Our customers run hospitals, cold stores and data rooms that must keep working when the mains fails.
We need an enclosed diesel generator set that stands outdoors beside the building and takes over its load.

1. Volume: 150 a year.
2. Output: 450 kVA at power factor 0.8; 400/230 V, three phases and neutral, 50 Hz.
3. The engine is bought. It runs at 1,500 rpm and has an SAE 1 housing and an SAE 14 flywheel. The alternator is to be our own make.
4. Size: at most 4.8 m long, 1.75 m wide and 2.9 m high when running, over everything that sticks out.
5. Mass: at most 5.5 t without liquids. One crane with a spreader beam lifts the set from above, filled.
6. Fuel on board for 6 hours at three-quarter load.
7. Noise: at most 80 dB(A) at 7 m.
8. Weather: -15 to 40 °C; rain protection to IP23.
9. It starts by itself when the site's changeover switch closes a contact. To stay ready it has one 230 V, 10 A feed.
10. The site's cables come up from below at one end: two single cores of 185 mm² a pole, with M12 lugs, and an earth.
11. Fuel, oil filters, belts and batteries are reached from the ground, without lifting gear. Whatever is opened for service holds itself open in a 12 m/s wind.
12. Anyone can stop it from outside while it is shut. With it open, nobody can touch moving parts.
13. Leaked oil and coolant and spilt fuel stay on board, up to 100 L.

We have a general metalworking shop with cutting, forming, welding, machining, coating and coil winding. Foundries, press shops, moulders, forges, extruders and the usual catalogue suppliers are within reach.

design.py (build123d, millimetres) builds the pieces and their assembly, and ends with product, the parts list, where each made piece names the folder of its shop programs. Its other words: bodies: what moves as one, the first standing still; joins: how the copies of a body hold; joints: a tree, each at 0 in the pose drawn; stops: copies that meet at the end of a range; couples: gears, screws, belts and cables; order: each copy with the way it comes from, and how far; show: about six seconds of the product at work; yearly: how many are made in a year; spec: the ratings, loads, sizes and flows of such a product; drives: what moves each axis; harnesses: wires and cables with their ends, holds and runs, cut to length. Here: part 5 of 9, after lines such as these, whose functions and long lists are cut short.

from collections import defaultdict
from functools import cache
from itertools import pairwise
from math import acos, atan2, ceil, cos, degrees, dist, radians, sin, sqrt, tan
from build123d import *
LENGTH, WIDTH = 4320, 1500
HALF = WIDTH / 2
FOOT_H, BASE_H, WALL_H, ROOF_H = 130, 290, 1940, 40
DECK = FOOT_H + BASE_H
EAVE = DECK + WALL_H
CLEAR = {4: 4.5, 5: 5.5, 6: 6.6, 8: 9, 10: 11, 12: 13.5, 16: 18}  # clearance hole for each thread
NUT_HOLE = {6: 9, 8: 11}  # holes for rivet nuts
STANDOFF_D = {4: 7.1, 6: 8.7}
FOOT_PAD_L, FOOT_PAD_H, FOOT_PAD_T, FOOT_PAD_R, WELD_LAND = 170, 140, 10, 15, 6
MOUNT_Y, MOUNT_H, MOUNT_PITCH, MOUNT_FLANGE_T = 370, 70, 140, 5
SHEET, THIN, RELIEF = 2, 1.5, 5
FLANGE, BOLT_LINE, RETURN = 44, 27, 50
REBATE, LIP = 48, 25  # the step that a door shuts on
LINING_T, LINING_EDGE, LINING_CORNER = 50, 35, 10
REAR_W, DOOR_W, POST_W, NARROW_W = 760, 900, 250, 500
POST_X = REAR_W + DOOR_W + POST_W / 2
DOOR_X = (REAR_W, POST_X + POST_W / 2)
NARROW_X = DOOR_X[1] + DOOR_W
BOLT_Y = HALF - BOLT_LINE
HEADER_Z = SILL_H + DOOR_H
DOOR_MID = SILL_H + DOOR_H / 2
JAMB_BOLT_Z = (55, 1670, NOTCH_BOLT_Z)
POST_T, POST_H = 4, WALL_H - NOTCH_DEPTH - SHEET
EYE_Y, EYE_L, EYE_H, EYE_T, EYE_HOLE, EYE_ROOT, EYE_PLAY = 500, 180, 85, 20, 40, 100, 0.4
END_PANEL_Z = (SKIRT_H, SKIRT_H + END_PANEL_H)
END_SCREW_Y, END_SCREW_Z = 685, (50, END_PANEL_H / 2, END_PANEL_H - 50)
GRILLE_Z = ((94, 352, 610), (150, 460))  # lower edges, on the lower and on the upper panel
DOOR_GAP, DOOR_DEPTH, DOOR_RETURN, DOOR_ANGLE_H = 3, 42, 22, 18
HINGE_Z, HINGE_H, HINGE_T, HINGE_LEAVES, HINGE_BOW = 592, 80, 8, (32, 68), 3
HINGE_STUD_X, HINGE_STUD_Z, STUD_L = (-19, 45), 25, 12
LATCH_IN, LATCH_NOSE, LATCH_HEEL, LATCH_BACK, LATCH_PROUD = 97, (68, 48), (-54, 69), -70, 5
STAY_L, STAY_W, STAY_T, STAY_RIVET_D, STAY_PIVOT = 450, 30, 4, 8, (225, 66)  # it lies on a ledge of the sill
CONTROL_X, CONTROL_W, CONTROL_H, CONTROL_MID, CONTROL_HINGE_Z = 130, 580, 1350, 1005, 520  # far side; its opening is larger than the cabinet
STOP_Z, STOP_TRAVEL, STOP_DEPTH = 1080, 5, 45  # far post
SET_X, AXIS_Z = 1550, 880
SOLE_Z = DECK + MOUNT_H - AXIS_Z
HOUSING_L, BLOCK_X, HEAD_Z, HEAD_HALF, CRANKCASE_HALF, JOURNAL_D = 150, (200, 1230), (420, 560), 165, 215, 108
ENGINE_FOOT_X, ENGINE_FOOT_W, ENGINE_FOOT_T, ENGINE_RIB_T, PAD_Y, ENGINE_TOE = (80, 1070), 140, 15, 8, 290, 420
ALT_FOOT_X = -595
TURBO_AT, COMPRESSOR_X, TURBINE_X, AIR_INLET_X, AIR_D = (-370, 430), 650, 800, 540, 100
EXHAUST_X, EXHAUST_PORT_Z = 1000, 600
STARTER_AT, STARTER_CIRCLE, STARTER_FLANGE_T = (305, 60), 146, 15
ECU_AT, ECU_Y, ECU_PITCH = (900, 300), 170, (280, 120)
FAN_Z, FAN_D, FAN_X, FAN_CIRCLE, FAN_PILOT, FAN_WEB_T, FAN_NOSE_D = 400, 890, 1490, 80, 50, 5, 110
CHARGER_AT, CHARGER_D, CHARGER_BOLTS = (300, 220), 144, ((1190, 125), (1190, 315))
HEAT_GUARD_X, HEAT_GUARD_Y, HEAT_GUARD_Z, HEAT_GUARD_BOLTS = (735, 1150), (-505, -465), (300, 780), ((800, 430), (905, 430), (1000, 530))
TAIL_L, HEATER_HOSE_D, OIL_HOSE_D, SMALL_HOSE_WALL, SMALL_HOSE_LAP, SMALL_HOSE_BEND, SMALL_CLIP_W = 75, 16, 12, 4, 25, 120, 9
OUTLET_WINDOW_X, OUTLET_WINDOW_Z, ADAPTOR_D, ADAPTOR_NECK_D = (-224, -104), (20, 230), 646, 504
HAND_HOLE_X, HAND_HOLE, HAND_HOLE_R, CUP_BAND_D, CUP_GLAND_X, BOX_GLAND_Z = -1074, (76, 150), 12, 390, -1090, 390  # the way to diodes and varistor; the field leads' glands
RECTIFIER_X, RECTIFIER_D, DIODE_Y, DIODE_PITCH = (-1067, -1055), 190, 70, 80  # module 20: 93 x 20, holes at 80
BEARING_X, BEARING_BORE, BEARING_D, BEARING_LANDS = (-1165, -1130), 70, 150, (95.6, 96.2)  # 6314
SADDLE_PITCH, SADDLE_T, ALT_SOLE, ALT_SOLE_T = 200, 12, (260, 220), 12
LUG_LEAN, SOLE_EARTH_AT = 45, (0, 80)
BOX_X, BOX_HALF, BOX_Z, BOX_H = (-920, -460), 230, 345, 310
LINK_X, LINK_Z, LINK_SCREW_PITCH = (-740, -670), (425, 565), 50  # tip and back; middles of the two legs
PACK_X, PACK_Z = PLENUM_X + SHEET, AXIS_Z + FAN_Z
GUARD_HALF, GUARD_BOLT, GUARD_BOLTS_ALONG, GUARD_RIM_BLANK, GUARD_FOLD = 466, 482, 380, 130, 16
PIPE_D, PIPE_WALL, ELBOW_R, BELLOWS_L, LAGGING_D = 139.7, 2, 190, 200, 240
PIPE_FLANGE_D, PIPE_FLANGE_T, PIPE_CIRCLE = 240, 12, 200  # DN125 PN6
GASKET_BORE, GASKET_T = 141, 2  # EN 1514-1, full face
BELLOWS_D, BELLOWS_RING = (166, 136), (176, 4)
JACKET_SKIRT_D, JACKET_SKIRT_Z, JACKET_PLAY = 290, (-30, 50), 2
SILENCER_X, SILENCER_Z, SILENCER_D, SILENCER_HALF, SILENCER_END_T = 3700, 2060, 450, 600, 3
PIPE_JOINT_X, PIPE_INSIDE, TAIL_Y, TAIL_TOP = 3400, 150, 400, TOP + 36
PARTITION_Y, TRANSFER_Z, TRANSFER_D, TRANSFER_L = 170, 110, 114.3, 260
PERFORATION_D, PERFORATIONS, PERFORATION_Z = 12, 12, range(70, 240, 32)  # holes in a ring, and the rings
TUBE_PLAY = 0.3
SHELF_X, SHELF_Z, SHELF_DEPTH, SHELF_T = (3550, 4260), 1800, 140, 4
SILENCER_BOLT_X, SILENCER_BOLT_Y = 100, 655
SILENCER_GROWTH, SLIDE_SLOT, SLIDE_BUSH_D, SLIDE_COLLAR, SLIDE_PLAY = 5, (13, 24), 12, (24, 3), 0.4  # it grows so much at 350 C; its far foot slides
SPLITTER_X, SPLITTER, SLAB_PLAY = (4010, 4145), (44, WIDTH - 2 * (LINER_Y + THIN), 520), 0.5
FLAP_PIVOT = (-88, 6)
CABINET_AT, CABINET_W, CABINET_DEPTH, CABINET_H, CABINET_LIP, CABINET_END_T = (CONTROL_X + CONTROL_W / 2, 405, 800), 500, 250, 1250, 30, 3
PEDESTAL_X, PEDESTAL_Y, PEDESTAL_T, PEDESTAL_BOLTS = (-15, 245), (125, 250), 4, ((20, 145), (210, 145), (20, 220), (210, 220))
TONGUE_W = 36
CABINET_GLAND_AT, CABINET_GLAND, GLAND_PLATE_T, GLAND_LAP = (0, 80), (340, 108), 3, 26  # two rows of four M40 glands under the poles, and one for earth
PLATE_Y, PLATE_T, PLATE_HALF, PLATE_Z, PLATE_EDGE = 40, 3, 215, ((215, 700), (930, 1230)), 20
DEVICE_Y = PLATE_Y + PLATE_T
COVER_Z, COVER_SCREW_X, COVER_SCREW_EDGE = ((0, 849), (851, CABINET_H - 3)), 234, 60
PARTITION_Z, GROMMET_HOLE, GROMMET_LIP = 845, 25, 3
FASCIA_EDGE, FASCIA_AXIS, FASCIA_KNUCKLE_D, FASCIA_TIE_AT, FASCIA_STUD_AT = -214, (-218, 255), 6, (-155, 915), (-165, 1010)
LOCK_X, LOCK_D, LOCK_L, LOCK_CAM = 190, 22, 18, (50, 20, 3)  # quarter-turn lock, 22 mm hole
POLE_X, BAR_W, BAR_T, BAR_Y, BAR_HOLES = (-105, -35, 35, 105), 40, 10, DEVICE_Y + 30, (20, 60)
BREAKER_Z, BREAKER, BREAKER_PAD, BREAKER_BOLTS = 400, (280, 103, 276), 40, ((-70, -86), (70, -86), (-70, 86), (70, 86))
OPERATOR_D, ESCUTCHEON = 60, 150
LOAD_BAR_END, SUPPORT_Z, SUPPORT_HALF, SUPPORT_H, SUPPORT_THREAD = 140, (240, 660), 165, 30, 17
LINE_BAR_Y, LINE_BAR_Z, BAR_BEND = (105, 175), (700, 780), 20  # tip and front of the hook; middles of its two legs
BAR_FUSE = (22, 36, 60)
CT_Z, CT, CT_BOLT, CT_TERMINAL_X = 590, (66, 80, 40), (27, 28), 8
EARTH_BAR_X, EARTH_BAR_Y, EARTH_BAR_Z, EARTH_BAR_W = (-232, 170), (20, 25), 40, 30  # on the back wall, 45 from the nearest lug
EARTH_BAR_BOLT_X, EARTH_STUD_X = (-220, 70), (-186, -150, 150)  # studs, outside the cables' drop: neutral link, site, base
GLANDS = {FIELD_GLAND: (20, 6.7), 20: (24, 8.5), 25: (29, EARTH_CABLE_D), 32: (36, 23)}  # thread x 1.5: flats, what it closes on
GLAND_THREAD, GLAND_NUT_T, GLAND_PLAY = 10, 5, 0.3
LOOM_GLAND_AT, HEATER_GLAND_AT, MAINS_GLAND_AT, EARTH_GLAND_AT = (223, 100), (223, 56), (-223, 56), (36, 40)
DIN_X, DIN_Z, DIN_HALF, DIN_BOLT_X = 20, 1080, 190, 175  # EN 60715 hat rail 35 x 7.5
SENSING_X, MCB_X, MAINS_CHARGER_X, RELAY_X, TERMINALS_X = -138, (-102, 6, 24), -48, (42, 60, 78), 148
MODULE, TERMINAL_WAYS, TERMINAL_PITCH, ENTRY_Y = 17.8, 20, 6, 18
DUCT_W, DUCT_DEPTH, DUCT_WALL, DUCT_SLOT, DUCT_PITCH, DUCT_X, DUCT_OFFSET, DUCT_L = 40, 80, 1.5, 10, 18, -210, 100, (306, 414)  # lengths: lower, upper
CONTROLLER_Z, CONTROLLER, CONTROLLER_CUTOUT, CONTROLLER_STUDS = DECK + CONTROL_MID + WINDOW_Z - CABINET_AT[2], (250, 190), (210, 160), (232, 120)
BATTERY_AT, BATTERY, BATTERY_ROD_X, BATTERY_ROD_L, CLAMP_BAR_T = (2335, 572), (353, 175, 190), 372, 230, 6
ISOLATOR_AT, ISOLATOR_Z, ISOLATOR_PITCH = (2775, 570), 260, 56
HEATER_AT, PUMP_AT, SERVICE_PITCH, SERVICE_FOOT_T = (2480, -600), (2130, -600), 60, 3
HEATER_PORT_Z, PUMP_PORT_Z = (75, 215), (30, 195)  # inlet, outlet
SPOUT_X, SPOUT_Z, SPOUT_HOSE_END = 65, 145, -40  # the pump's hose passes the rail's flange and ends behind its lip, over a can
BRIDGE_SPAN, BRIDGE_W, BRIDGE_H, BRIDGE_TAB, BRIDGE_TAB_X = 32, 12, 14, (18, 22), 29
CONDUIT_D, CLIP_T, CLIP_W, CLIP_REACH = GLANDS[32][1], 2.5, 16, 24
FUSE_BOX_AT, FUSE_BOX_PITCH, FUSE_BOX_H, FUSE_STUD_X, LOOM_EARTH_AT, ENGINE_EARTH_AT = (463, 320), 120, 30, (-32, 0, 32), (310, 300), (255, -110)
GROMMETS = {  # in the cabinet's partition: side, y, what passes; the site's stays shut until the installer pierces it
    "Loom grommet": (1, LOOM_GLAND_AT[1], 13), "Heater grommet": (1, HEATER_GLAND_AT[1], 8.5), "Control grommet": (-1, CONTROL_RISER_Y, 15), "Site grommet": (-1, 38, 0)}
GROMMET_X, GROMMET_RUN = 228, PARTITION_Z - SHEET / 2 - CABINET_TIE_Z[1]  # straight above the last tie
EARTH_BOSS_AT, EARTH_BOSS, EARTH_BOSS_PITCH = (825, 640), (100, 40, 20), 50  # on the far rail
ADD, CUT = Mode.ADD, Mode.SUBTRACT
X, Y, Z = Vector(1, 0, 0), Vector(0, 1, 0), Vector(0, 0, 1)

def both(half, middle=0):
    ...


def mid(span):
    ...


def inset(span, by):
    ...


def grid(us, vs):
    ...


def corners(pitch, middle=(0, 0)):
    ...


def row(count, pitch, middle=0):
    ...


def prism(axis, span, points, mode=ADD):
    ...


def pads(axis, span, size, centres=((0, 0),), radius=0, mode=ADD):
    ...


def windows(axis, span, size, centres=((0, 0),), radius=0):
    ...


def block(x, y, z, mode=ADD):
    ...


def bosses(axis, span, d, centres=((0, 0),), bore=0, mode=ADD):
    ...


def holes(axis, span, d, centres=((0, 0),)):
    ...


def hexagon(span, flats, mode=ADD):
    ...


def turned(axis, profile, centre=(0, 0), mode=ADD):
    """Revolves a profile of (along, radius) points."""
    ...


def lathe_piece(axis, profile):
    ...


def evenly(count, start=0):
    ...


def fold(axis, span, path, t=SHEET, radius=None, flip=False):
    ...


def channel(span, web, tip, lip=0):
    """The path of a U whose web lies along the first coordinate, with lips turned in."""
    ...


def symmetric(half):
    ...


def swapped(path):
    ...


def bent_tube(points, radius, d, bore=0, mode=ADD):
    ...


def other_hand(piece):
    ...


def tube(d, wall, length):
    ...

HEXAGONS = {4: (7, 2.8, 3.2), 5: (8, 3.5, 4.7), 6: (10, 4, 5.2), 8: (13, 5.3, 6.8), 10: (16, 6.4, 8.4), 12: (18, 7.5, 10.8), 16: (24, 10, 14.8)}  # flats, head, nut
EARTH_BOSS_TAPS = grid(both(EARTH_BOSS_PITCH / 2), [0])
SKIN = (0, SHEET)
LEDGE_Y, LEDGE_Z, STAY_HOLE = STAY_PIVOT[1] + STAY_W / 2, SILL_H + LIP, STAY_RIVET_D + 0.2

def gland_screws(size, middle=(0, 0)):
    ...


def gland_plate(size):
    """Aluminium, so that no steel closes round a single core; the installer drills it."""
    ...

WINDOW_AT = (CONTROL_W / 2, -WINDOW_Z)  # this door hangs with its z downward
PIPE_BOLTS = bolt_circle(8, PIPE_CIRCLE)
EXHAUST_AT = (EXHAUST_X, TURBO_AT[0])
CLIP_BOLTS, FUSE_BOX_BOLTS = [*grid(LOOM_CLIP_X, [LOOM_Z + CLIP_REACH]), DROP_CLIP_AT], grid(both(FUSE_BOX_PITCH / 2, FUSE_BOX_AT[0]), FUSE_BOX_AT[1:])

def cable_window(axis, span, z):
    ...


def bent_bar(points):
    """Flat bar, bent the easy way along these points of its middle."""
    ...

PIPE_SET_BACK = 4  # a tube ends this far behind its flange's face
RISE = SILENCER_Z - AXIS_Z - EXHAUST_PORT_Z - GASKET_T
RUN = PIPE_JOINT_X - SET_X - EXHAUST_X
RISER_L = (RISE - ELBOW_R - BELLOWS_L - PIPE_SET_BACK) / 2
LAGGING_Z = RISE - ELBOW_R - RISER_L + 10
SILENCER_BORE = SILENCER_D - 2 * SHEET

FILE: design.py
def make_exhaust_gasket():
    with BuildPart() as part:
        bosses("Z", (0, GASKET_T), PIPE_FLANGE_D, bore=GASKET_BORE)
        holes("Z", (0, GASKET_T), CLEAR[16], PIPE_BOLTS)
    return part.part


def make_exhaust_riser():
    return tube(PIPE_D, PIPE_WALL, RISER_L)


def make_bellows():
    """Sixteen folds, formed from two plies of 0.3 between these diameters; only their envelope is drawn"""
    return tube(BELLOWS_D[0], (BELLOWS_D[0] - BELLOWS_D[1]) / 2, BELLOWS_L)


def make_bellows_ring():
    """Round the end of a riser; the last fold of the bellows is welded to its face."""
    return tube(BELLOWS_RING[0], (BELLOWS_RING[0] - PIPE_D - TUBE_PLAY) / 2, BELLOWS_RING[1])


def make_exhaust_elbow():
    with BuildPart() as part:
        with BuildSketch():
            Circle(PIPE_D / 2)
            Circle(PIPE_D / 2 - PIPE_WALL, mode=CUT)
        revolve(axis=Axis((ELBOW_R, 0, 0), Y), revolution_arc=90)
    return part.part


def make_exhaust_pipe():
    return tube(PIPE_D, PIPE_WALL, RUN - ELBOW_R - PIPE_SET_BACK - GASKET_T)


def make_near_lagging():
    with BuildPart() as part:
        bent_tube([(0, 0, LAGGING_Z), (0, 0, RISE), (RUN - 70, 0, RISE)], ELBOW_R, LAGGING_D, PIPE_D)
        split(bisect_by=Plane.XZ)
    return part.part


def make_far_lagging():
    return other_hand(make_near_lagging())


def make_bellows_jacket():
    """A blanket laced round the turbine's flange, the riser and the bellows, up to the lagging; it leaves the folds free."""
    (hem, shoulder), flange, heads, folds = JACKET_SKIRT_Z, PIPE_FLANGE_D / 2, PIPE_FLANGE_T + HEXAGONS[16][1] + JACKET_PLAY, BELLOWS_RING[0] / 2 + JACKET_PLAY
    ring, guard = PIPE_SET_BACK + RISER_L - BELLOWS_RING[1] - JACKET_PLAY, HEAT_GUARD_Y[0] + THIN + JACKET_PLAY - TURBO_AT[0]
    with BuildPart() as part:
        turned("Z", [(hem, flange + JACKET_PLAY), (hem, JACKET_SKIRT_D / 2, 10), (shoulder, JACKET_SKIRT_D / 2, 20), (shoulder, LAGGING_D / 2), (LAGGING_Z, LAGGING_D / 2),
                     (LAGGING_Z, folds), (ring, folds), (ring, PIPE_D / 2), (heads, PIPE_D / 2), (heads, flange + JACKET_PLAY)])
        block(both(flange), (guard - LIP, guard), JACKET_SKIRT_Z, CUT)  # pressed flat behind the heat guard
    return part.part


def make_silencer_shell():
    with BuildPart() as part:
        bosses("Y", both(SILENCER_HALF), SILENCER_D, bore=SILENCER_BORE)
        holes("X", (-SILENCER_D, 0), PIPE_D + TUBE_PLAY, [(TURBO_AT[0], 0)])
        holes("Z", (0, SILENCER_D), PIPE_D + TUBE_PLAY, [(0, TAIL_Y)])
    return part.part


def make_silencer_end():
    with BuildPart() as part:
        bosses("Y", both(SILENCER_END_T / 2), SILENCER_BORE - 0.4)
    return part.part


def make_silencer_partition():
    with BuildPart() as part:
        add(make_silencer_end())
        holes("Y", both(SILENCER_END_T), TRANSFER_D + TUBE_PLAY, grid([0], both(TRANSFER_Z)))
    return part.part


def make_transfer_tube():
    with BuildPart() as part:
        add(tube(TRANSFER_D, PIPE_WALL, TRANSFER_L))
        with Locations(*(Rot(Z=a) * Pos(TRANSFER_D / 2, 0, z) * Rot(Y=90) for a in evenly(PERFORATIONS, 180 / PERFORATIONS) for z in PERFORATION_Z)):
            Cylinder(PERFORATION_D / 2, 4 * PIPE_WALL, mode=CUT)
    return part.part


def make_silencer_inlet():
    return tube(PIPE_D, PIPE_WALL, SILENCER_X - PIPE_INSIDE - PIPE_JOINT_X - PIPE_SET_BACK)


def make_tail_pipe():
    return tube(PIPE_D, PIPE_WALL, TAIL_TOP - SILENCER_Z - PIPE_INSIDE)


SILENCER_SOLE = (SHELF_Z + THIN - SILENCER_Z, SHELF_Z + THIN + SHELF_T - SILENCER_Z)
SLIDE_BUSH_L = SHELF_T + SLIDE_PLAY + SLIDE_COLLAR[1]


def silencer_foot():
    fold("X", both(SILENCER_BOLT_X + LIP), [(SILENCER_HALF, -100), (SILENCER_HALF, SILENCER_SOLE[0]), (SILENCER_BOLT_Y + LIP, SILENCER_SOLE[0])], SHELF_T)


def make_silencer_foot():
    """The fixed one, at the inlet's end."""
    with BuildPart() as part:
        silencer_foot()
        holes("Z", SILENCER_SOLE, CLEAR[8], grid(both(SILENCER_BOLT_X), [SILENCER_BOLT_Y]))
    return part.part


def make_sliding_silencer_foot():
    with BuildPart() as part:
        silencer_foot()
        windows("Z", SILENCER_SOLE, SLIDE_SLOT, grid(both(SILENCER_BOLT_X), [SILENCER_BOLT_Y - SILENCER_GROWTH / 2]), SLIDE_BUSH_D / 2)
    return part.part


SLIDE_BUSH_OUTSIDE = [(SLIDE_BUSH_L, SLIDE_BUSH_D / 2), (SLIDE_COLLAR[1], SLIDE_BUSH_D / 2), (SLIDE_COLLAR[1], SLIDE_COLLAR[0] / 2), (0, SLIDE_COLLAR[0] / 2)]


def make_slide_bush():
    """Its bolt is tightened on it, and leaves the foot free under its collar."""
    return lathe_piece("Z", [*SLIDE_BUSH_OUTSIDE, (0, CLEAR[8] / 2), (SLIDE_BUSH_L, CLEAR[8] / 2)])


def make_flap_collar():
    x, z = FLAP_PIVOT
    with BuildPart() as part:
        bosses("Z", (-30, -2), PIPE_D + 4, bore=PIPE_D)
        prism("Y", both(6), [(-PIPE_D / 2 - 0.5, -30), (-PIPE_D / 2 - 0.5, -12), (x + z, -12), (x + z, 2 * z, 5), (x - z, 2 * z, 5), (x - z, -30)])
        bosses("Y", both(12), 6, [FLAP_PIVOT])
    return part.part


def make_rain_flap():
    x, z = FLAP_PIVOT
    with BuildPart() as part:
        bosses("Z", (0, THIN), PIPE_D + 10)
        for side in (-1, 1):
            block((x - 24, -40), (side * 6.2, side * 9), (0, 2 * z + 2))
        block((x - 24, x - 12), both(9), (2 * z, 2 * z + 2))  # tail, which stops on the collar
        holes("Y", both(12), 6.2, [FLAP_PIVOT])
    return part.part


# ================================================================ cabinet
CABINET_X = both(CABINET_W / 2)
PLATE = (PLATE_Y, DEVICE_Y)
BREAKER_ENDS = both(BREAKER[2] / 2, BREAKER_Z)
BAR_ENDS = inset(BREAKER_ENDS, BREAKER_PAD - 1)
POLE_SCREW_Z = inset(BAR_ENDS, -BAR_HOLES[0])
BREAKER_SCREWS = [(x, BREAKER_Z + z) for x, z in BREAKER_BOLTS]
SUPPORT_SCREW_X = both(SUPPORT_HALF - 15)
CT_SCREWS = [(x + side * CT_BOLT[0], CT_Z + side * CT_BOLT[1]) for x in POLE_X[1:] for side in (-1, 1)]
POWER_PLATE_TAPS = [(6, BREAKER_SCREWS + grid(SUPPORT_SCREW_X, SUPPORT_Z)), (5, CT_SCREWS)]
EARTH_BAR_SCREWS, EARTH_STUDS = grid(EARTH_BAR_BOLT_X, [EARTH_BAR_Z]), grid(EARTH_STUD_X, [EARTH_BAR_Z])
DIN_SCREWS = grid(both(DIN_BOLT_X, DIN_X), [DIN_Z])
DUCT_Z, RISER_DUCT_L = both(DUCT_OFFSET, DIN_Z), 2 * DUCT_OFFSET - DUCT_W
DUCT_SCREWS = [(x, z) for length, z in zip(DUCT_L, DUCT_Z) for x in inset((DUCT_X, DUCT_X + length), 50)] + grid([DUCT_X + DUCT_W / 2], both(RISER_DUCT_L / 2 - 50, DIN_Z))
CONTROL_PLATE_TAPS = [(5, DIN_SCREWS + DUCT_SCREWS)]
FLOOR_GLANDS = [(32, LOOM_GLAND_AT), (20, HEATER_GLAND_AT), (20, MAINS_GLAND_AT)]
BREAKER_FOOT_T, CT_FOOT_T = 20, 4


def plate_screws(span):
    return grid(both(PLATE_HALF - PLATE_EDGE), inset(span, PLATE_EDGE))


COVER_SCREWS = grid(both(COVER_SCREW_X), inset(COVER_Z[0], COVER_SCREW_EDGE))
FASCIA_HINGE_SCREWS, LOCK_AT = grid([-COVER_SCREW_X], inset(COVER_Z[1], COVER_SCREW_EDGE)), (LOCK_X, mid(COVER_Z[1]))


PEDESTAL_Z = (DECK - CABINET_AT[2], -CABINET_END_T)


def make_pedestal():
    """It stands clear of the rear floor, and widens to carry both sides of the cabinet, whose floor is welded to it. Two cheeks box it in."""
    (heel, half), (foot, top) = PEDESTAL_X, PEDESTAL_Z
    with BuildPart() as part:
        fold("X", both(half), swapped(channel((foot, top), PEDESTAL_Y[1], PEDESTAL_Y[0])), PEDESTAL_T)
        prism("Y", PEDESTAL_Y, [(-half, foot), (heel, foot), (heel, foot + RETURN, 20), (-half, top - RETURN)], CUT)
        holes("Z", (foot, foot + PEDESTAL_T), CLEAR[10], PEDESTAL_BOLTS)
        windows("Z", (top - PEDESTAL_T, top), [size + 2 * (GLAND_LAP + PEDESTAL_T) for size in CABINET_GLAND], [CABINET_GLAND_AT], RELIEF)
    return part.part


def cheek_outline():
    """Between the pedestal's flanges, sniped at its bends."""
    (low, high), edge, web = inset(PEDESTAL_Z, PEDESTAL_T), PEDESTAL_Y[0], PEDESTAL_Y[1] - PEDESTAL_T
    return [(edge, low), (web - RELIEF, low), (web, low + RELIEF), (web, high - RELIEF), (web - RELIEF, high), (edge, high)]


def make_front_pedestal_cheek():
    outside = PEDESTAL_X[1] - WELD_LAND
    with BuildPart() as part:
        prism("X", (outside - PEDESTAL_T, outside), cheek_outline())
    return part.part


def make_rear_pedestal_cheek():
    """It follows the slanted edge, as a strut under the cabinet's overhang."""
    (low, high), heel, tip = inset(PEDESTAL_Z, PEDESTAL_T), PEDESTAL_X[0] + WELD_LAND, WELD_LAND - PEDESTAL_X[1]
    with BuildPart() as part:
        fold("Y", PEDESTAL_Y, [(tip, high), (tip, high - RETURN + WELD_LAND), (heel, low + RETURN), (heel, low)], PEDESTAL_T)
        prism("X", CABINET_X, cheek_outline(), Mode.INTERSECT)
    return part.part


def make_cabinet():
    with BuildPart() as part:
        fold("Z", (0, CABINET_H), channel(CABINET_X, 0, CABINET_DEPTH, CABINET_LIP))
        holes("Y", SKIN, STANDOFF_D[6], [p for span in PLATE_Z for p in plate_screws(span)] + EARTH_BAR_SCREWS)
        cable_window("Y", SKIN, LINE_BAR_Z[1])
        holes("X", (0, CABINET_W), 25 + GLAND_PLAY, [EARTH_GLAND_AT])  # gland hole M25
        holes("Y", (CABINET_DEPTH - SHEET, CABINET_DEPTH), NUT_HOLE[6], COVER_SCREWS + FASCIA_HINGE_SCREWS)
    return part.part


def make_cabinet_partition():
    """Shuts the bars off from the control section."""
    half, front, sheet = CABINET_W / 2 - SHEET, CABINET_DEPTH - 3 * SHEET, (PARTITION_Z - SHEET, PARTITION_Z)
    with BuildPart() as part:
        prism("Z", sheet, symmetric([(half, SHEET, RELIEF), (half, front - RELIEF)]))
        fold("X", both(half - CABINET_LIP), [(front - LIP, PARTITION_Z), (front, PARTITION_Z), (front, PARTITION_Z - GUARD_FOLD)])
        holes("Z", sheet, GROMMET_HOLE, [(side * GROMMET_X, y) for side, y, _ in GROMMETS.values()])
    return part.part


def make_grommet(name):
    """Its membrane closes round what is pushed through it."""
    bundle_d = GROMMETS[name][2]
    with BuildPart() as part:
        bosses("Z", SKIN, GROMMET_HOLE, bore=bundle_d)
        for lip in ((-GROMMET_LIP, 0), (SHEET, SHEET + GROMMET_LIP)):
            bosses("Z", lip, GROMMET_HOLE + GROMMET_LIP, bore=GROMMET_HOLE - 2 * GROMMET_LIP)
    return part.part


def cabinet_end():
    pads("Z", (0, CABINET_END_T), (CABINET_W, CABINET_DEPTH), [(0, CABINET_DEPTH / 2)], 2 * SHEET)


TONGUE_BOLT = (BOLT_Y, JAMB_BOLT_Z[1])


def make_cabinet_top():
    """Its tongue is bolted to the far wall's jamb, and steadies the cabinet."""
    jamb_x, bolt_y, bolt_z = Vector(REAR_W - SHEET, *TONGUE_BOLT) + Z * (DECK - CABINET_H) - CABINET_AT
    (near, far), side, root, back = both(TONGUE_W / 2, bolt_y), CABINET_X[1], jamb_x - 3 * CABINET_END_T, jamb_x - LINING_EDGE + RELIEF
    with BuildPart() as part:
        cabinet_end()
        prism("Z", (0, CABINET_END_T), [(side - RETURN, CABINET_DEPTH), (side, CABINET_DEPTH - RETURN), (root, CABINET_DEPTH, 20), (root, far), (back, far), (back, near - 10)])
        fold("Y", (near, far), [(back, 0), (jamb_x, 0), (jamb_x, bolt_z + TONGUE_W / 2)], CABINET_END_T)
        holes("X", (back, jamb_x), CLEAR[8], [(bolt_y, bolt_z)])
    return part.part


def cabinet_floor_blank():
    with BuildPart() as part:
        cabinet_end()
        windows("Z", (0, CABINET_END_T), CABINET_GLAND, [CABINET_GLAND_AT], 10)
        for thread, at in FLOOR_GLANDS:
            holes("Z", (0, CABINET_END_T), thread + GLAND_PLAY, [at])  # gland holes M32 and M20
    return part.part


def make_cabinet_floor():
    with BuildPart() as part:
        add(cabinet_floor_blank())
        holes("Z", (0, CABINET_END_T), 6, gland_screws(CABINET_GLAND, CABINET_GLAND_AT))
    return part.part


def make_cabinet_gland_plate():
    return gland_plate(CABINET_GLAND)


def mounting_plate(span, taps=()):
    with BuildPart() as part:
        pads("Y", PLATE, (2 * PLATE_HALF, span[1] - span[0]), [(0, mid(span))], 5)
        holes("Y", PLATE, CLEAR[6], plate_screws(span))
        for thread, centres in taps:
            holes("Y", PLATE, thread, centres)
    return part.part


def make_power_plate():
    return mounting_plate(PLATE_Z[0], POWER_PLATE_TAPS)


def make_control_plate():
    return mounting_plate(PLATE_Z[1], CONTROL_PLATE_TAPS)


def make_fascia_hinge_foot():
    """The fixed leaf with the pin, the outer knuckles and the stop."""
    (x, y), z, r = FASCIA_AXIS, COVER_Z[1], FASCIA_KNUCKLE_D / 2
    leaf = (CABINET_DEPTH, CABINET_DEPTH + SHEET)
    with BuildPart() as part:
        prism("Z", z, [(CABINET_X[0], leaf[0]), (x - r - 0.2, leaf[0]), (x - r - 0.2, y + r + 1), (x + r - THIN, y + r + 1), (x + r - THIN, y + r + 3),
                       (x - r - SHEET, y + r + 3), (x - r - SHEET, leaf[1]), (CABINET_X[0], leaf[1])])
        for end in ((z[0], z[0] + LIP), (z[1] - LIP, z[1])):
            bosses("Z", end, 2 * r, [FASCIA_AXIS])
            block((x - r - 1, x), both(r / 2, y), end)
        bosses("Z", z, r, [FASCIA_AXIS])
        holes("Y", leaf, CLEAR[6], FASCIA_HINGE_SCREWS)
    return part.part


def make_fascia_hinge_leaf():
    z, face = inset(COVER_Z[1], LIP + 0.1), CABINET_DEPTH + SHEET
    with BuildPart() as part:
        block((FASCIA_AXIS[0], FASCIA_AXIS[0] + LIP), (face, face + THIN), z)
        bosses("Z", z, FASCIA_KNUCKLE_D, [FASCIA_AXIS])
        holes("Z", z, FASCIA_KNUCKLE_D / 2 + 0.1, [FASCIA_AXIS])
    return part.part


def make_fascia_lock_body():
    """Its threaded barrel points to -z."""
    r = LOCK_D / 2
    return lathe_piece("Z", [(-LOCK_L, 6.05), (-LOCK_L, r), (0, r), (0, r + 3), (4, r + 2), (4, 6.05)])


def make_fascia_lock_cam():
    """The insert for a double-bit key, and the cranked cam, which bears behind the cabinet's lip."""
    (length, width, t), knee = LOCK_CAM, LOCK_D
    with BuildPart() as part:
        bosses("Z", (-LOCK_L, -4), 12)
        bosses("Z", (-4, 3), 5)
        pads("Z", (-4, 3), (11, 2))
        fold("Y", both(width / 2), [(-width / 2, -LOCK_L - t), (knee, -LOCK_L - t), (knee, -2 * SHEET - t), (length, -2 * SHEET - t)], t)
    return part.part


def make_breaker_cover():
    with BuildPart() as part:
        pads("Y", SKIN, (CABINET_W, COVER_Z[0][1] - COVER_Z[0][0]), [(0, mid(COVER_Z[0]))], 3)
        holes("Y", SKIN, CLEAR[6], COVER_SCREWS)
        windows("Y", SKIN, (ESCUTCHEON + 2, ESCUTCHEON + 2), [(0, BREAKER_Z)], 9)
    return part.part


def make_control_fascia():
    """It swings out through the control door, to the miniature breakers and the site terminals."""
    with BuildPart() as part:
        pads("Y", SKIN, (CABINET_X[1] - FASCIA_EDGE, COVER_Z[1][1] - COVER_Z[1][0]), [(mid((FASCIA_EDGE, CABINET_X[1])), mid(COVER_Z[1]))], 3)
        holes("Y", SKIN, LOCK_D + GLAND_PLAY, [LOCK_AT])
        windows("Y", SKIN, CONTROLLER_CUTOUT, [(0, CONTROLLER_Z)], 2)
        holes("Y", SKIN, CLEAR[5], corners(CONTROLLER_STUDS, (0, CONTROLLER_Z)))
    return part.part


CONTROLLER_BACK, CONTROLLER_SOCKETS = -45, {"control": (12, (65, -45)), "currents": (6, (-10, -45)), "voltages": (7, (-70, -45))}  # ways at 5.08, place


def make_controller():
    with BuildPart() as part:
        pads("Y", (0, 12), CONTROLLER, radius=10)
        pads("Y", (CONTROLLER_BACK, 0), (CONTROLLER_CUTOUT[0] - 2, CONTROLLER_CUTOUT[1] - 2), radius=3)
        for ways, centre in CONTROLLER_SOCKETS.values():
            windows("Y", (CONTROLLER_BACK, CONTROLLER_BACK + 8), (5.08 * ways + 0.5, 15.5), [centre])
        bosses("Y", (-STUD_L, 0), 5, corners(CONTROLLER_STUDS))
        windows("Y", (10, 12), (120, 64), [(0, 35)], 3)  # display
        bosses("Y", (12, 14), 22, grid(row(6, 36), [-55]))  # keys
    return part.part


OPERATOR_END = CABINET_DEPTH + 8


def handle_spindle(face=0, centre=(0, 0), play=0, mode=ADD):
    """Its collar keeps it in."""
    end, collar = face - 20 - play, face - 17 + play
    turned("Y", [(end, 0), (end, 8 + play), (collar, 8 + play), (collar, 6 + play / 2), (face + 1, 6 + play / 2), (face + 1, 0)], centre, mode)


def make_breaker():
    front = DEVICE_Y + BREAKER[1]
    with BuildPart() as part:
        pads("Y", (DEVICE_Y, front), (BREAKER[0], BREAKER[2]), [(0, BREAKER_Z)], 4)
        pads("Y", (front, front + 50), (110, 130), [(0, BREAKER_Z)], 8)  # rotary operator
        bosses("Y", (front, OPERATOR_END), OPERATOR_D, [(0, BREAKER_Z)])
        pads("Y", (OPERATOR_END - 15, OPERATOR_END), (ESCUTCHEON, ESCUTCHEON), [(0, BREAKER_Z)], 8)
        handle_spindle(OPERATOR_END, (0, BREAKER_Z), 0.1, CUT)
        windows("Y", (BAR_Y, front), (BAR_W + 8, 2 * BREAKER_PAD), grid(POLE_X, BREAKER_ENDS))
        holes("Y", (BAR_Y - 23, BAR_Y), 12, grid(POLE_X, POLE_SCREW_Z))
        holes("Y", (DEVICE_Y, front), CLEAR[6], BREAKER_SCREWS)
        holes("Y", (DEVICE_Y + BREAKER_FOOT_T, front), 18, BREAKER_SCREWS)
    return part.part


def rotary_handle(hub_d, length):
    with BuildPart() as part:
        handle_spindle()
        bosses("Y", (0.2, 10), hub_d)
        pads("Y", (8, 26), (length, 18), radius=8)
    return part.part


def make_breaker_handle():
    return rotary_handle(50, 130)


def make_load_bar():
    with BuildPart() as part:
        block(both(BAR_W / 2), (0, BAR_T), (LOAD_BAR_END, BAR_ENDS[0]))
        holes("Y", (0, BAR_T), CLEAR[12], grid([0], [POLE_SCREW_Z[0], *(LOAD_BAR_END + z for z in BAR_HOLES)]))  # bar end 40
        holes("Y", (0, BAR_T), CLEAR[8], [(0, SUPPORT_Z[0])])
    return part.part


LINE_BAR_PATH = [(0, BAR_Y + BAR_T / 2, BAR_ENDS[1]), (0, BAR_Y + BAR_T / 2, LINE_BAR_Z[0]), *((0, LINE_BAR_Y[1], z) for z in LINE_BAR_Z), (0, LINE_BAR_Y[0], LINE_BAR_Z[1])]
LINE_BOLT_Y = LINE_BAR_Y[0] + BAR_HOLES[0]
BAR_TAP_Y, BAR_TAP_Z = both(BAR_T / 2, LINE_BAR_Y[1]), mid(LINE_BAR_Z)


def make_line_bar():
    """Its hook faces the cables that come through the back; the neutral's lower hole takes the link to earth."""
    with BuildPart() as part:
        bent_bar(LINE_BAR_PATH)
        holes("Y", (BAR_Y, BAR_Y + BAR_T), CLEAR[12], [(0, POLE_SCREW_Z[1])])
        holes("Y", (BAR_Y, BAR_Y + BAR_T), CLEAR[8], [(0, SUPPORT_Z[1])])
        holes("Z", inset(LINE_BAR_Z, -BAR_T), CLEAR[12], [(0, LINE_BOLT_Y)])
        holes("Y", BAR_TAP_Y, 6, [(0, BAR_TAP_Z)])  # the sensing tap
    return part.part


def make_bar_fuse():
    """Screwed straight into a line bar, so that no sensing wire is unprotected."""
    width, depth, height = BAR_FUSE
    with BuildPart() as part:
        bosses("Y", (-BAR_T + 1, 0), 6)
        bosses("Y", (0, 4), 16)
        pads("Y", (4, depth), (width, height), radius=3)
        pads("Y", (depth, depth + 6), (width - 6, height - 16), radius=3)  # carrier
        holes("Z", (-height / 2, 6 - height / 2), 4, [(0, ENTRY_Y)])
    return part.part


def make_bar_support():
    with BuildPart() as part:
        block(both(SUPPORT_HALF), (DEVICE_Y, BAR_Y), both(SUPPORT_H / 2))
        holes("Y", (DEVICE_Y, BAR_Y), CLEAR[6], grid(SUPPORT_SCREW_X, [0]))
        holes("Y", (BAR_Y - SUPPORT_THREAD, BAR_Y), 8, grid(POLE_X, [0]))
    return part.part


def make_current_transformer():
    with BuildPart() as part:
        pads("Z", both(CT[2] / 2), CT[:2], [(0, DEVICE_Y + CT[1] / 2)], 3)
        pads("Y", (DEVICE_Y, DEVICE_Y + CT_FOOT_T), (CT[0], 2 * CT_BOLT[1] + 12))
        bosses("Y", (DEVICE_Y + CT[1], DEVICE_Y + CT[1] + 3), 7, grid(both(CT_TERMINAL_X), [0]))  # terminal screws
        windows("Z", both(CT[2]), (BAR_W + 1, BAR_T + 1), [(0, BAR_Y + BAR_T / 2)])  # CT window for bar 40 x 10
        holes("Y", (DEVICE_Y, DEVICE_Y + CT_FOOT_T), CLEAR[5], [CT_BOLT, (-CT_BOLT[0], -CT_BOLT[1])])
    return part.part

def make_earth_bar():
    with BuildPart() as part:
        block(EARTH_BAR_X, EARTH_BAR_Y, both(EARTH_BAR_W / 2, EARTH_BAR_Z))
        holes("Y", EARTH_BAR_Y, CLEAR[6], EARTH_BAR_SCREWS)
        holes("Y", EARTH_BAR_Y, CLEAR[10], EARTH_STUDS)
    return part.part


DIN_DEPTH, DIN_LIPS = 7.5, 35


def make_din_rail():
    lip, trough = DIN_LIPS / 2, 13.5
    with BuildPart() as part:
        half = [(0, trough), (DIN_DEPTH - 1, trough), (DIN_DEPTH - 1, lip), (DIN_DEPTH, lip), (DIN_DEPTH, trough - 1), (1, trough - 1)]
        prism("X", both(DIN_HALF), half + [(y, -z) for y, z in half[::-1]])
        holes("Y", (0, 1), 5.3, grid(both(DIN_BOLT_X), [0]))
    return part.part


RAIL_DEVICES = {  # width, height, shoulder, depth, and count and pitch of the wire entries above and below
    "Miniature breaker": (MODULE - 0.2, 86, 44, 68, 1, MODULE), "Sensing breaker": (3 * MODULE - 0.2, 86, 44, 68, 3, MODULE), "Relay": (16, 80, 30, 70, 3, 5),
    "Terminal strip": (TERMINAL_WAYS * TERMINAL_PITCH, 60, 30, 42, TERMINAL_WAYS, TERMINAL_PITCH), "Battery charger": (70, 110, 70, 80, 3, 7.5)}


def make_rail_device(kind):
    """A modular device with a DIN foot; y = 0 lies on the rail's lips."""
    width, height, shoulder, depth, *entries = RAIL_DEVICES[kind]
    recess, hook, nose = DIN_LIPS / 2 + 0.1, DIN_LIPS / 2 - 1.2, 22.5
    half = [(0, recess), (-1.2, recess), (-1.2, hook), (-2.5, hook), (-5, recess + 1), (-5, height / 2), (shoulder, height / 2), (shoulder, nose), (depth, nose)]
    with BuildPart() as part:
        prism("X", both(width / 2), half + [(y, -z) for y, z in half[::-1]])
        for way in (-1, 1):
            holes("Z", (way * (height / 2 - 6), way * height / 2), 4, grid(row(*entries), [ENTRY_Y]))
        holes("Y", (shoulder - 4, shoulder), 4, grid(row(*entries), both(height / 2 - 4)))
        if "breaker" in kind:
            pads("Y", (depth, depth + 8), (width - 6, 7), [(0, 6)], 2)  # toggle
    return part.part


def wiring_duct(length, *gaps):
    """With its lid on, along x from 0. gaps: where fingers are broken out, as middle and side (1 or -1)."""
    slot_depth = DUCT_DEPTH - 14
    with BuildPart() as part:
        block((0, length), (0, DUCT_DEPTH), both(DUCT_W / 2))
        block((0, length), inset((0, DUCT_DEPTH), DUCT_WALL), both(DUCT_W / 2 - DUCT_WALL), CUT)
        windows("Z", both(DUCT_W), (DUCT_SLOT, slot_depth), grid(range(DUCT_PITCH, length - DUCT_SLOT, DUCT_PITCH), [DUCT_DEPTH / 2]))
        for x, side in gaps:
            windows("Z", (0, side * DUCT_W), (2 * DUCT_PITCH, slot_depth), [(x, DUCT_DEPTH / 2)])
        holes("Y", (0, DUCT_WALL), CLEAR[5], grid(inset((0, length), 50), [0]))
        holes("Y", (DUCT_WALL, DUCT_DEPTH), 14, grid(inset((0, length), 50), [0]))
    return part.part


def make_lower_duct():
    return wiring_duct(DUCT_L[0], (DUCT_W / 2, -1), (DUCT_W / 2, 1))


def make_upper_duct():
    return wiring_duct(DUCT_L[1], (DUCT_W / 2, -1), (TERMINALS_X - DUCT_X, -1))


def make_riser_duct():
    return wiring_duct(RISER_DUCT_L)


def make_gland(thread):
    """Closed on its cable; the thread points to -z."""
    flats, bore = GLANDS[thread]
    with BuildPart() as part:
        hexagon((0, 5), flats)
        turned("Z", [(-GLAND_THREAD, 0), (-GLAND_THREAD, thread / 2), (thread + 4, thread / 2, 5), (thread + 4, 0)])
        hexagon((9, thread - 2), flats)
        holes("Z", (-GLAND_THREAD, 9), thread - 6)
        holes("Z", (9, thread + 4), bore)
    return part.part


def make_gland_nut(thread):
    with BuildPart() as part:
        hexagon((0, GLAND_NUT_T), GLANDS[thread][0] + 2)
        holes("Z", (0, GLAND_NUT_T), thread)
    return part.part


def make_tie_bridge():
    """Welded on by its two tabs; a cable lies along its back, and a tie goes round both."""
    with BuildPart() as part:
        fold("Y", both(BRIDGE_W / 2), symmetric([(-BRIDGE_TAB_X, 0), (-BRIDGE_SPAN / 2, 0), (-BRIDGE_SPAN / 2, BRIDGE_H - THIN)]), THIN)
        pads("Z", (0, THIN), BRIDGE_TAB, grid(both(BRIDGE_TAB_X), [0]), 3)
    return part.part


CLIP_EYE = (CLIP_REACH, CLIP_T + CONDUIT_D / 2)


def make_loom_clip():
    """Its screw lies on z, the conduit runs along x."""
    with BuildPart() as part:
        bosses("X", both(CLIP_W / 2), CONDUIT_D + 2 * CLIP_T, [CLIP_EYE], CONDUIT_D)
        prism("Z", (0, CLIP_T), [(-CLIP_W / 2, -9, 6), (CLIP_W / 2, -9, 6), (CLIP_W / 2, CLIP_REACH), (-CLIP_W / 2, CLIP_REACH)])
        holes("Z", (0, CLIP_T), CLEAR[8])
    return part.part


# ================================================================ batteries and services
BATTERY_RODS = grid(both(BATTERY_ROD_X), [0])
SERVICE_BOLTS = grid(both(SERVICE_PITCH / 2), [0])
ISOLATOR_FACE, ISOLATOR_FLANGE_T = 30, 5


POST_Z, POST_L, POST_D = BATTERY[2] - 20, 17, (19.5, 17.9)  # EN 50342 posts + and -, taper 1 in 9
POSTS_AT = grid(both(BATTERY[0] / 2 - 30), [BATTERY[1] / 2 - 30])
POST_CLAMP_D, POST_CLAMP_L, CLAMP_BARREL_D, CLAMP_BARREL_AT = 30, 50, 17, (0, 10)


def battery_post(foot, d, centre=(0, 0), mode=ADD):
    turned("Z", [(foot, 0), (foot, d / 2), (foot + POST_L, (d - POST_L / 9) / 2), (foot + POST_L, 0)], centre, mode)


def make_battery():
    length, width, height = BATTERY
    with BuildPart() as part:
        pads("Z", (0, height), (length, width), radius=6)
        chamfer(part.faces().sort_by(Axis.Z)[0].edges(), 3)
        windows("Z", (POST_Z, height), (70, 70), POSTS_AT)
        for centre, d in zip(POSTS_AT, POST_D):
            battery_post(POST_Z, d, centre)
    return part.part


def post_collar(d, x=0):
    """A slit collar with its pinch bolt."""
    bosses("Z", (1, POST_L), POST_CLAMP_D, [(x, 0)])
    pads("Z", (1, POST_L), (18, 28), [(x, -14)], 2)
    block(both(1.5, x), (-30, 0), (0, POST_L), CUT)
    bosses("X", both(15, x), 6, [(-21, 9)])
    battery_post(0, d, (x, 0), CUT)


def make_post_clamp(d, way):
    """As soldered on its cable, which leaves along x, that way."""
    with BuildPart() as part:
        bosses("X", (way * 8, way * POST_CLAMP_L), CLAMP_BARREL_D, [CLAMP_BARREL_AT])
        post_collar(d)
    return part.part


def make_post_boot():
    """Threaded along the cable, which leaves along x, and folded over the clamp; its neck is stretched over the barrel."""
    r, lug, top, wall, stretch = POST_CLAMP_D / 2 + 1, 29, POST_L + 3, 1.2, 0.5
    with BuildPart() as part:
        for t, mode in ((wall, ADD), (0, CUT)):
            pads("Z", (0, top + t), (2 * (r + t), 2 * (lug + t)), radius=2 + t, mode=mode)
            bosses("X", (0, POST_CLAMP_L), CLAMP_BARREL_D - stretch + 2 * t, [CLAMP_BARREL_AT], mode=mode)
    return part.part


def make_battery_link():
    """From the first battery's minus post to the second's plus."""
    span = BATTERY[0] - 2 * POSTS_AT[1][0]
    with BuildPart() as part:
        block((0, span), both(10), (6, 12))
        for x, d in zip((span, 0), POST_D):
            post_collar(d, x)
    return part.part


def make_battery_tray():
    half_l, half_w, tongue = BATTERY[0] + SHEET + 0.5, BATTERY[1] / 2 + SHEET + 0.5, 15
    with BuildPart() as part:
        fold("X", both(half_l - RELIEF), channel(both(half_w), 0, LIP))
        for span in ((-half_w, -tongue), (tongue, half_w)):
            fold("Y", inset(span, RELIEF), channel(both(half_l), 0, LIP))
        block(both(BATTERY_ROD_X + tongue), both(tongue), SKIN)
        holes("Z", SKIN, CLEAR[8], BATTERY_RODS)
    return part.part


def make_battery_clamp():
    with BuildPart() as part:
        pads("Z", (0, CLAMP_BAR_T), (2 * BATTERY_ROD_X + 30, 30), radius=5)
        holes("Z", (0, CLAMP_BAR_T), CLEAR[8], BATTERY_RODS)
    return part.part


ISOLATOR_BOLTS = grid(both(ISOLATOR_PITCH / 2), [ISOLATOR_Z])
ISOLATOR_BACK = ISOLATOR_FACE - SERVICE_FOOT_T
ISOLATOR_END, ISOLATOR_NOSE, ISOLATOR_STUDS = ISOLATOR_BACK - 50, ISOLATOR_FACE + 15, grid([0], both(17, ISOLATOR_Z))


def make_isolator_bracket():
    with BuildPart() as part:
        fold("X", both(SERVICE_PITCH / 2 + 15), [(-18, 0), (ISOLATOR_FACE, 0), (ISOLATOR_FACE, ISOLATOR_Z + 45)], SERVICE_FOOT_T)
        holes("Z", (0, SERVICE_FOOT_T), CLEAR[8], SERVICE_BOLTS)
        windows("Y", (ISOLATOR_BACK, ISOLATOR_FACE), (39, 63), [(0, ISOLATOR_Z)], 15)
        holes("Y", (ISOLATOR_BACK, ISOLATOR_FACE), CLEAR[6], ISOLATOR_BOLTS)
    return part.part


def make_isolator():
    centre = [(0, ISOLATOR_Z)]
    with BuildPart() as part:
        pads("Y", (ISOLATOR_FACE, ISOLATOR_FACE + ISOLATOR_FLANGE_T), (ISOLATOR_PITCH + 18, 70), centre, 8)
        pads("Y", (ISOLATOR_END, ISOLATOR_FACE), (38, 62), centre, 15)
        bosses("Y", (ISOLATOR_END - 20, ISOLATOR_END), 10, ISOLATOR_STUDS)
        bosses("Y", (ISOLATOR_BACK, ISOLATOR_NOSE), 25, centre)
        handle_spindle(ISOLATOR_NOSE, *centre, 0.1, CUT)
        holes("Y", (ISOLATOR_FACE, ISOLATOR_FACE + ISOLATOR_FLANGE_T), CLEAR[6], ISOLATOR_BOLTS)
    return part.part


def make_isolator_key():
    return rotary_handle(28, 42)


def service_foot():
    pads("Z", (0, SERVICE_FOOT_T), (SERVICE_PITCH + 30, 50), radius=8)
    holes("Z", (0, SERVICE_FOOT_T), CLEAR[8], SERVICE_BOLTS)


def make_coolant_heater():
    with BuildPart() as part:
        service_foot()
        turned("Z", [(0, 0), (0, 16), (45, 16), (45, 40, 10), (250, 40, 15), (250, 0)])
        bosses("Y", (0, TAIL_L), HEATER_HOSE_D, grid([0], HEATER_PORT_Z), bore=HEATER_HOSE_D - 3)  # hose tails
        pads("Y", (-65, 0), (56, 70), [(0, 110)], 6)  # thermostat box
    return part.part


def make_sump_pump():
    inlet, outlet = PUMP_PORT_Z
    with BuildPart() as part:
        service_foot()
        turned("Z", [(0, 0), (0, 16), (220, 16), (220, 4), (240, 4), (240, 20, 6), (260, 20, 8), (260, 0)])
        bosses("Y", (0, TAIL_L), OIL_HOSE_D, [(0, inlet)], bore=OIL_HOSE_D - 3)
        bent_tube([(0, 0, outlet), (SPOUT_X, 0, outlet), (SPOUT_X, 0, SPOUT_Z)], 20, OIL_HOSE_D, OIL_HOSE_D - 3)
    return part.part


def make_oil_outlet_hose():
    return tube(OIL_HOSE_D + 2 * SMALL_HOSE_WALL, SMALL_HOSE_WALL, SPOUT_Z + SMALL_HOSE_LAP - SPOUT_HOSE_END)


# ================================================================ places
HERE, HALF_TURN = Location(), Rot(Z=180)
SIDES = (HALF_TURN, HERE)  # take a piece that is drawn on +y to the near and to the far side
BASE, ROOF = Pos(0, 0, FOOT_H), Pos(0, 0, EAVE)
NEAR, FAR = Pos(0, -HALF, DECK), Pos(0, HALF, DECK)
REAR, FRONT = Pos(0, 0, DECK), Pos(LENGTH, 0, DECK) * HALF_TURN
POSTS = (NEAR * Pos(X=POST_X), FAR * Pos(X=POST_X) * HALF_TURN)
BEAM = Pos(POST_X, 0, DECK + POST_H)
EYES = [BEAM * Pos(Y=y) for y in both(EYE_Y)]
SPLITTERS = [Pos(x, 0, SHELF_Z + THIN) for x in SPLITTER_X]
STRIPS = [end * Pos(1.5 * SHEET, 0, 0) * turn * Pos(Y=END_SCREW_Y) for end, turn in ((REAR, HALF_TURN), (REAR, HERE), (FRONT, HERE), (FRONT, HALF_TURN))]
END_RAILS = [end * Pos(SHEET, 0, z) for end in (REAR, FRONT) for z in END_PANEL_Z]
HOODS = [REAR * Pos(SHEET, 0, panel + z) for panel, grilles in zip(END_PANEL_Z, GRILLE_Z) for z in grilles]
DOORS = {  # place, width, half the distance of the hinges
    "rear door": (NEAR * Pos(REAR_W, 0, DOOR_MID), DOOR_W, HINGE_Z),
    "front door": (NEAR * Pos(NARROW_X, 0, DOOR_MID) * Rot(Y=180), DOOR_W, HINGE_Z),
    "far rear door": (FAR * Pos(REAR_W, 0, DOOR_MID) * Rot(X=180), DOOR_W, HINGE_Z),
    "far front door": (FAR * Pos(NARROW_X, 0, DOOR_MID) * HALF_TURN, DOOR_W, HINGE_Z),
    "control door": (FAR * Pos(CONTROL_X, 0, CONTROL_MID) * Rot(X=180), CONTROL_W, CONTROL_HINGE_Z),
}
*SIDE_DOORS, CONTROL_DOOR = (place for place, _, _ in DOORS.values())
DOOR_SILLS = (1, 3, 2, 4)  # the number of each side door's sill and header
HINGES = [place * Pos(Z=z) for place, _, spread in DOORS.values() for z in both(spread)]
LATCHES = [place * Pos(X=width - LATCH_IN) for place, width, _ in DOORS.values()]
STAYS = [place * Pos(*STAY_PIVOT, up * (LEDGE_Z + STAY_T / 2 - DOOR_MID)) for place, up in zip(SIDE_DOORS, (1, -1, -1, 1))]
GLAZING = CONTROL_DOOR * Pos(WINDOW_AT[0], SHEET, WINDOW_AT[1])
STOP = POSTS[1] * Pos(Z=STOP_Z)


def either_side(x, width, z=0):
    """The places of a symmetric wall piece, near and far."""
    return [NEAR * Pos(x, 0, z), FAR * Pos(x + width, 0, z) * HALF_TURN]


SILLS = [place for x in DOOR_X for place in either_side(x, DOOR_W)]
HEADERS = [sill * Pos(Z=HEADER_Z) for sill in SILLS]


def door_angles(place, width, height):
    return [place * Pos(X=width / 2) * Rot(Y=turn) * Pos(Z=DOOR_GAP + SHEET - height / 2) for turn in (0, 180)]


SET = Pos(SET_X, 0, AXIS_Z)
PACK = Pos(PACK_X, 0, PACK_Z)
ALONG_X, ALONG_Y = Rot(Y=90), Rot(X=-90)  # lay a piece's z along x or y
FAN_AXIS, CHARGER_AXIS = SET * Pos(Z=FAN_Z), SET * Pos(0, *CHARGER_AT)
ENGINE_FEET = [SET * Pos(X=x) * turn for turn in (HALF_TURN, HERE) for x in ENGINE_FOOT_X]
OUTLET_SCREENS = [SET * Pos(X=mid(OUTLET_WINDOW_X)) * Rot(X=a) for a in (90, -90)]
HAND_HOLE_COVER = SET * Pos(X=HAND_HOLE_X) * Rot(X=90)
FIELD_GLANDS = [SET * Pos(CUP_GLAND_X, 0, CUP_BAND_D / 2), SET * Pos(BOX_X[0], 0, BOX_GLAND_Z) * Rot(Y=-90)]
EXHAUST = SET * Pos(*EXHAUST_AT, EXHAUST_PORT_Z + GASKET_T)
BELLOWS = EXHAUST * Pos(Z=PIPE_SET_BACK + RISER_L)
PIPE_JOINT = EXHAUST * Pos(RUN, 0, RISE) * ALONG_X
SILENCER = Pos(SILENCER_X, 0, SILENCER_Z)
PARTITIONS = [SILENCER * turn * Pos(Y=-PARTITION_Y) for turn in (HERE, HALF_TURN * Rot(Y=90))]
FLAP = Pos(SILENCER_X, TAIL_Y, TAIL_TOP)
CABINET = Pos(*CABINET_AT)
DIN = CABINET * Pos(0, DEVICE_Y + DIN_DEPTH, DIN_Z)
GROMMET_PLACES = {name: CABINET * Pos(side * GROMMET_X, y, PARTITION_Z - SHEET) for name, (side, y, _) in GROMMETS.items()}
FASCIA = CABINET * Pos(0, CABINET_DEPTH + SHEET, CONTROLLER_Z)
LOCK = CABINET * Pos(LOCK_AT[0], CABINET_DEPTH + SHEET, LOCK_AT[1]) * ALONG_Y
TRANSITS = [SET * Pos(BOX_X[0] + SHEET, 0, LINK_Z[1]) * Rot(Z=-90), CABINET * Pos(0, SHEET, LINE_BAR_Z[1])]
STARTER, ECU, FUSE_BOX = SET * Pos(BLOCK_X[0], *STARTER_AT), *(SET * Pos(x, ECU_Y, z) for x, z in (ECU_AT, FUSE_BOX_AT))
LOOM_CLIPS = [SET * Plane((x, PAD_Y, z), along, Y).location for (x, z), along in zip(CLIP_BOLTS, (X, X, X, Z))]
BEARING = SET * Pos(X=BEARING_X[0]) * ALONG_X
DIODE_MODULES = [SET * Rot(X=angle) * Pos(RECTIFIER_X[0], DIODE_Y, 0) for angle in (0, 180)]
SOLE_EARTH = SET * Pos(ALT_FOOT_X, MOUNT_Y, SOLE_Z) * Pos(*SOLE_EARTH_AT, ALT_SOLE_T)
RAIL_EARTHS = [Pos(*EARTH_BOSS_AT, DECK + EARTH_BOSS[2]) * Pos(*at) for at in EARTH_BOSS_TAPS]
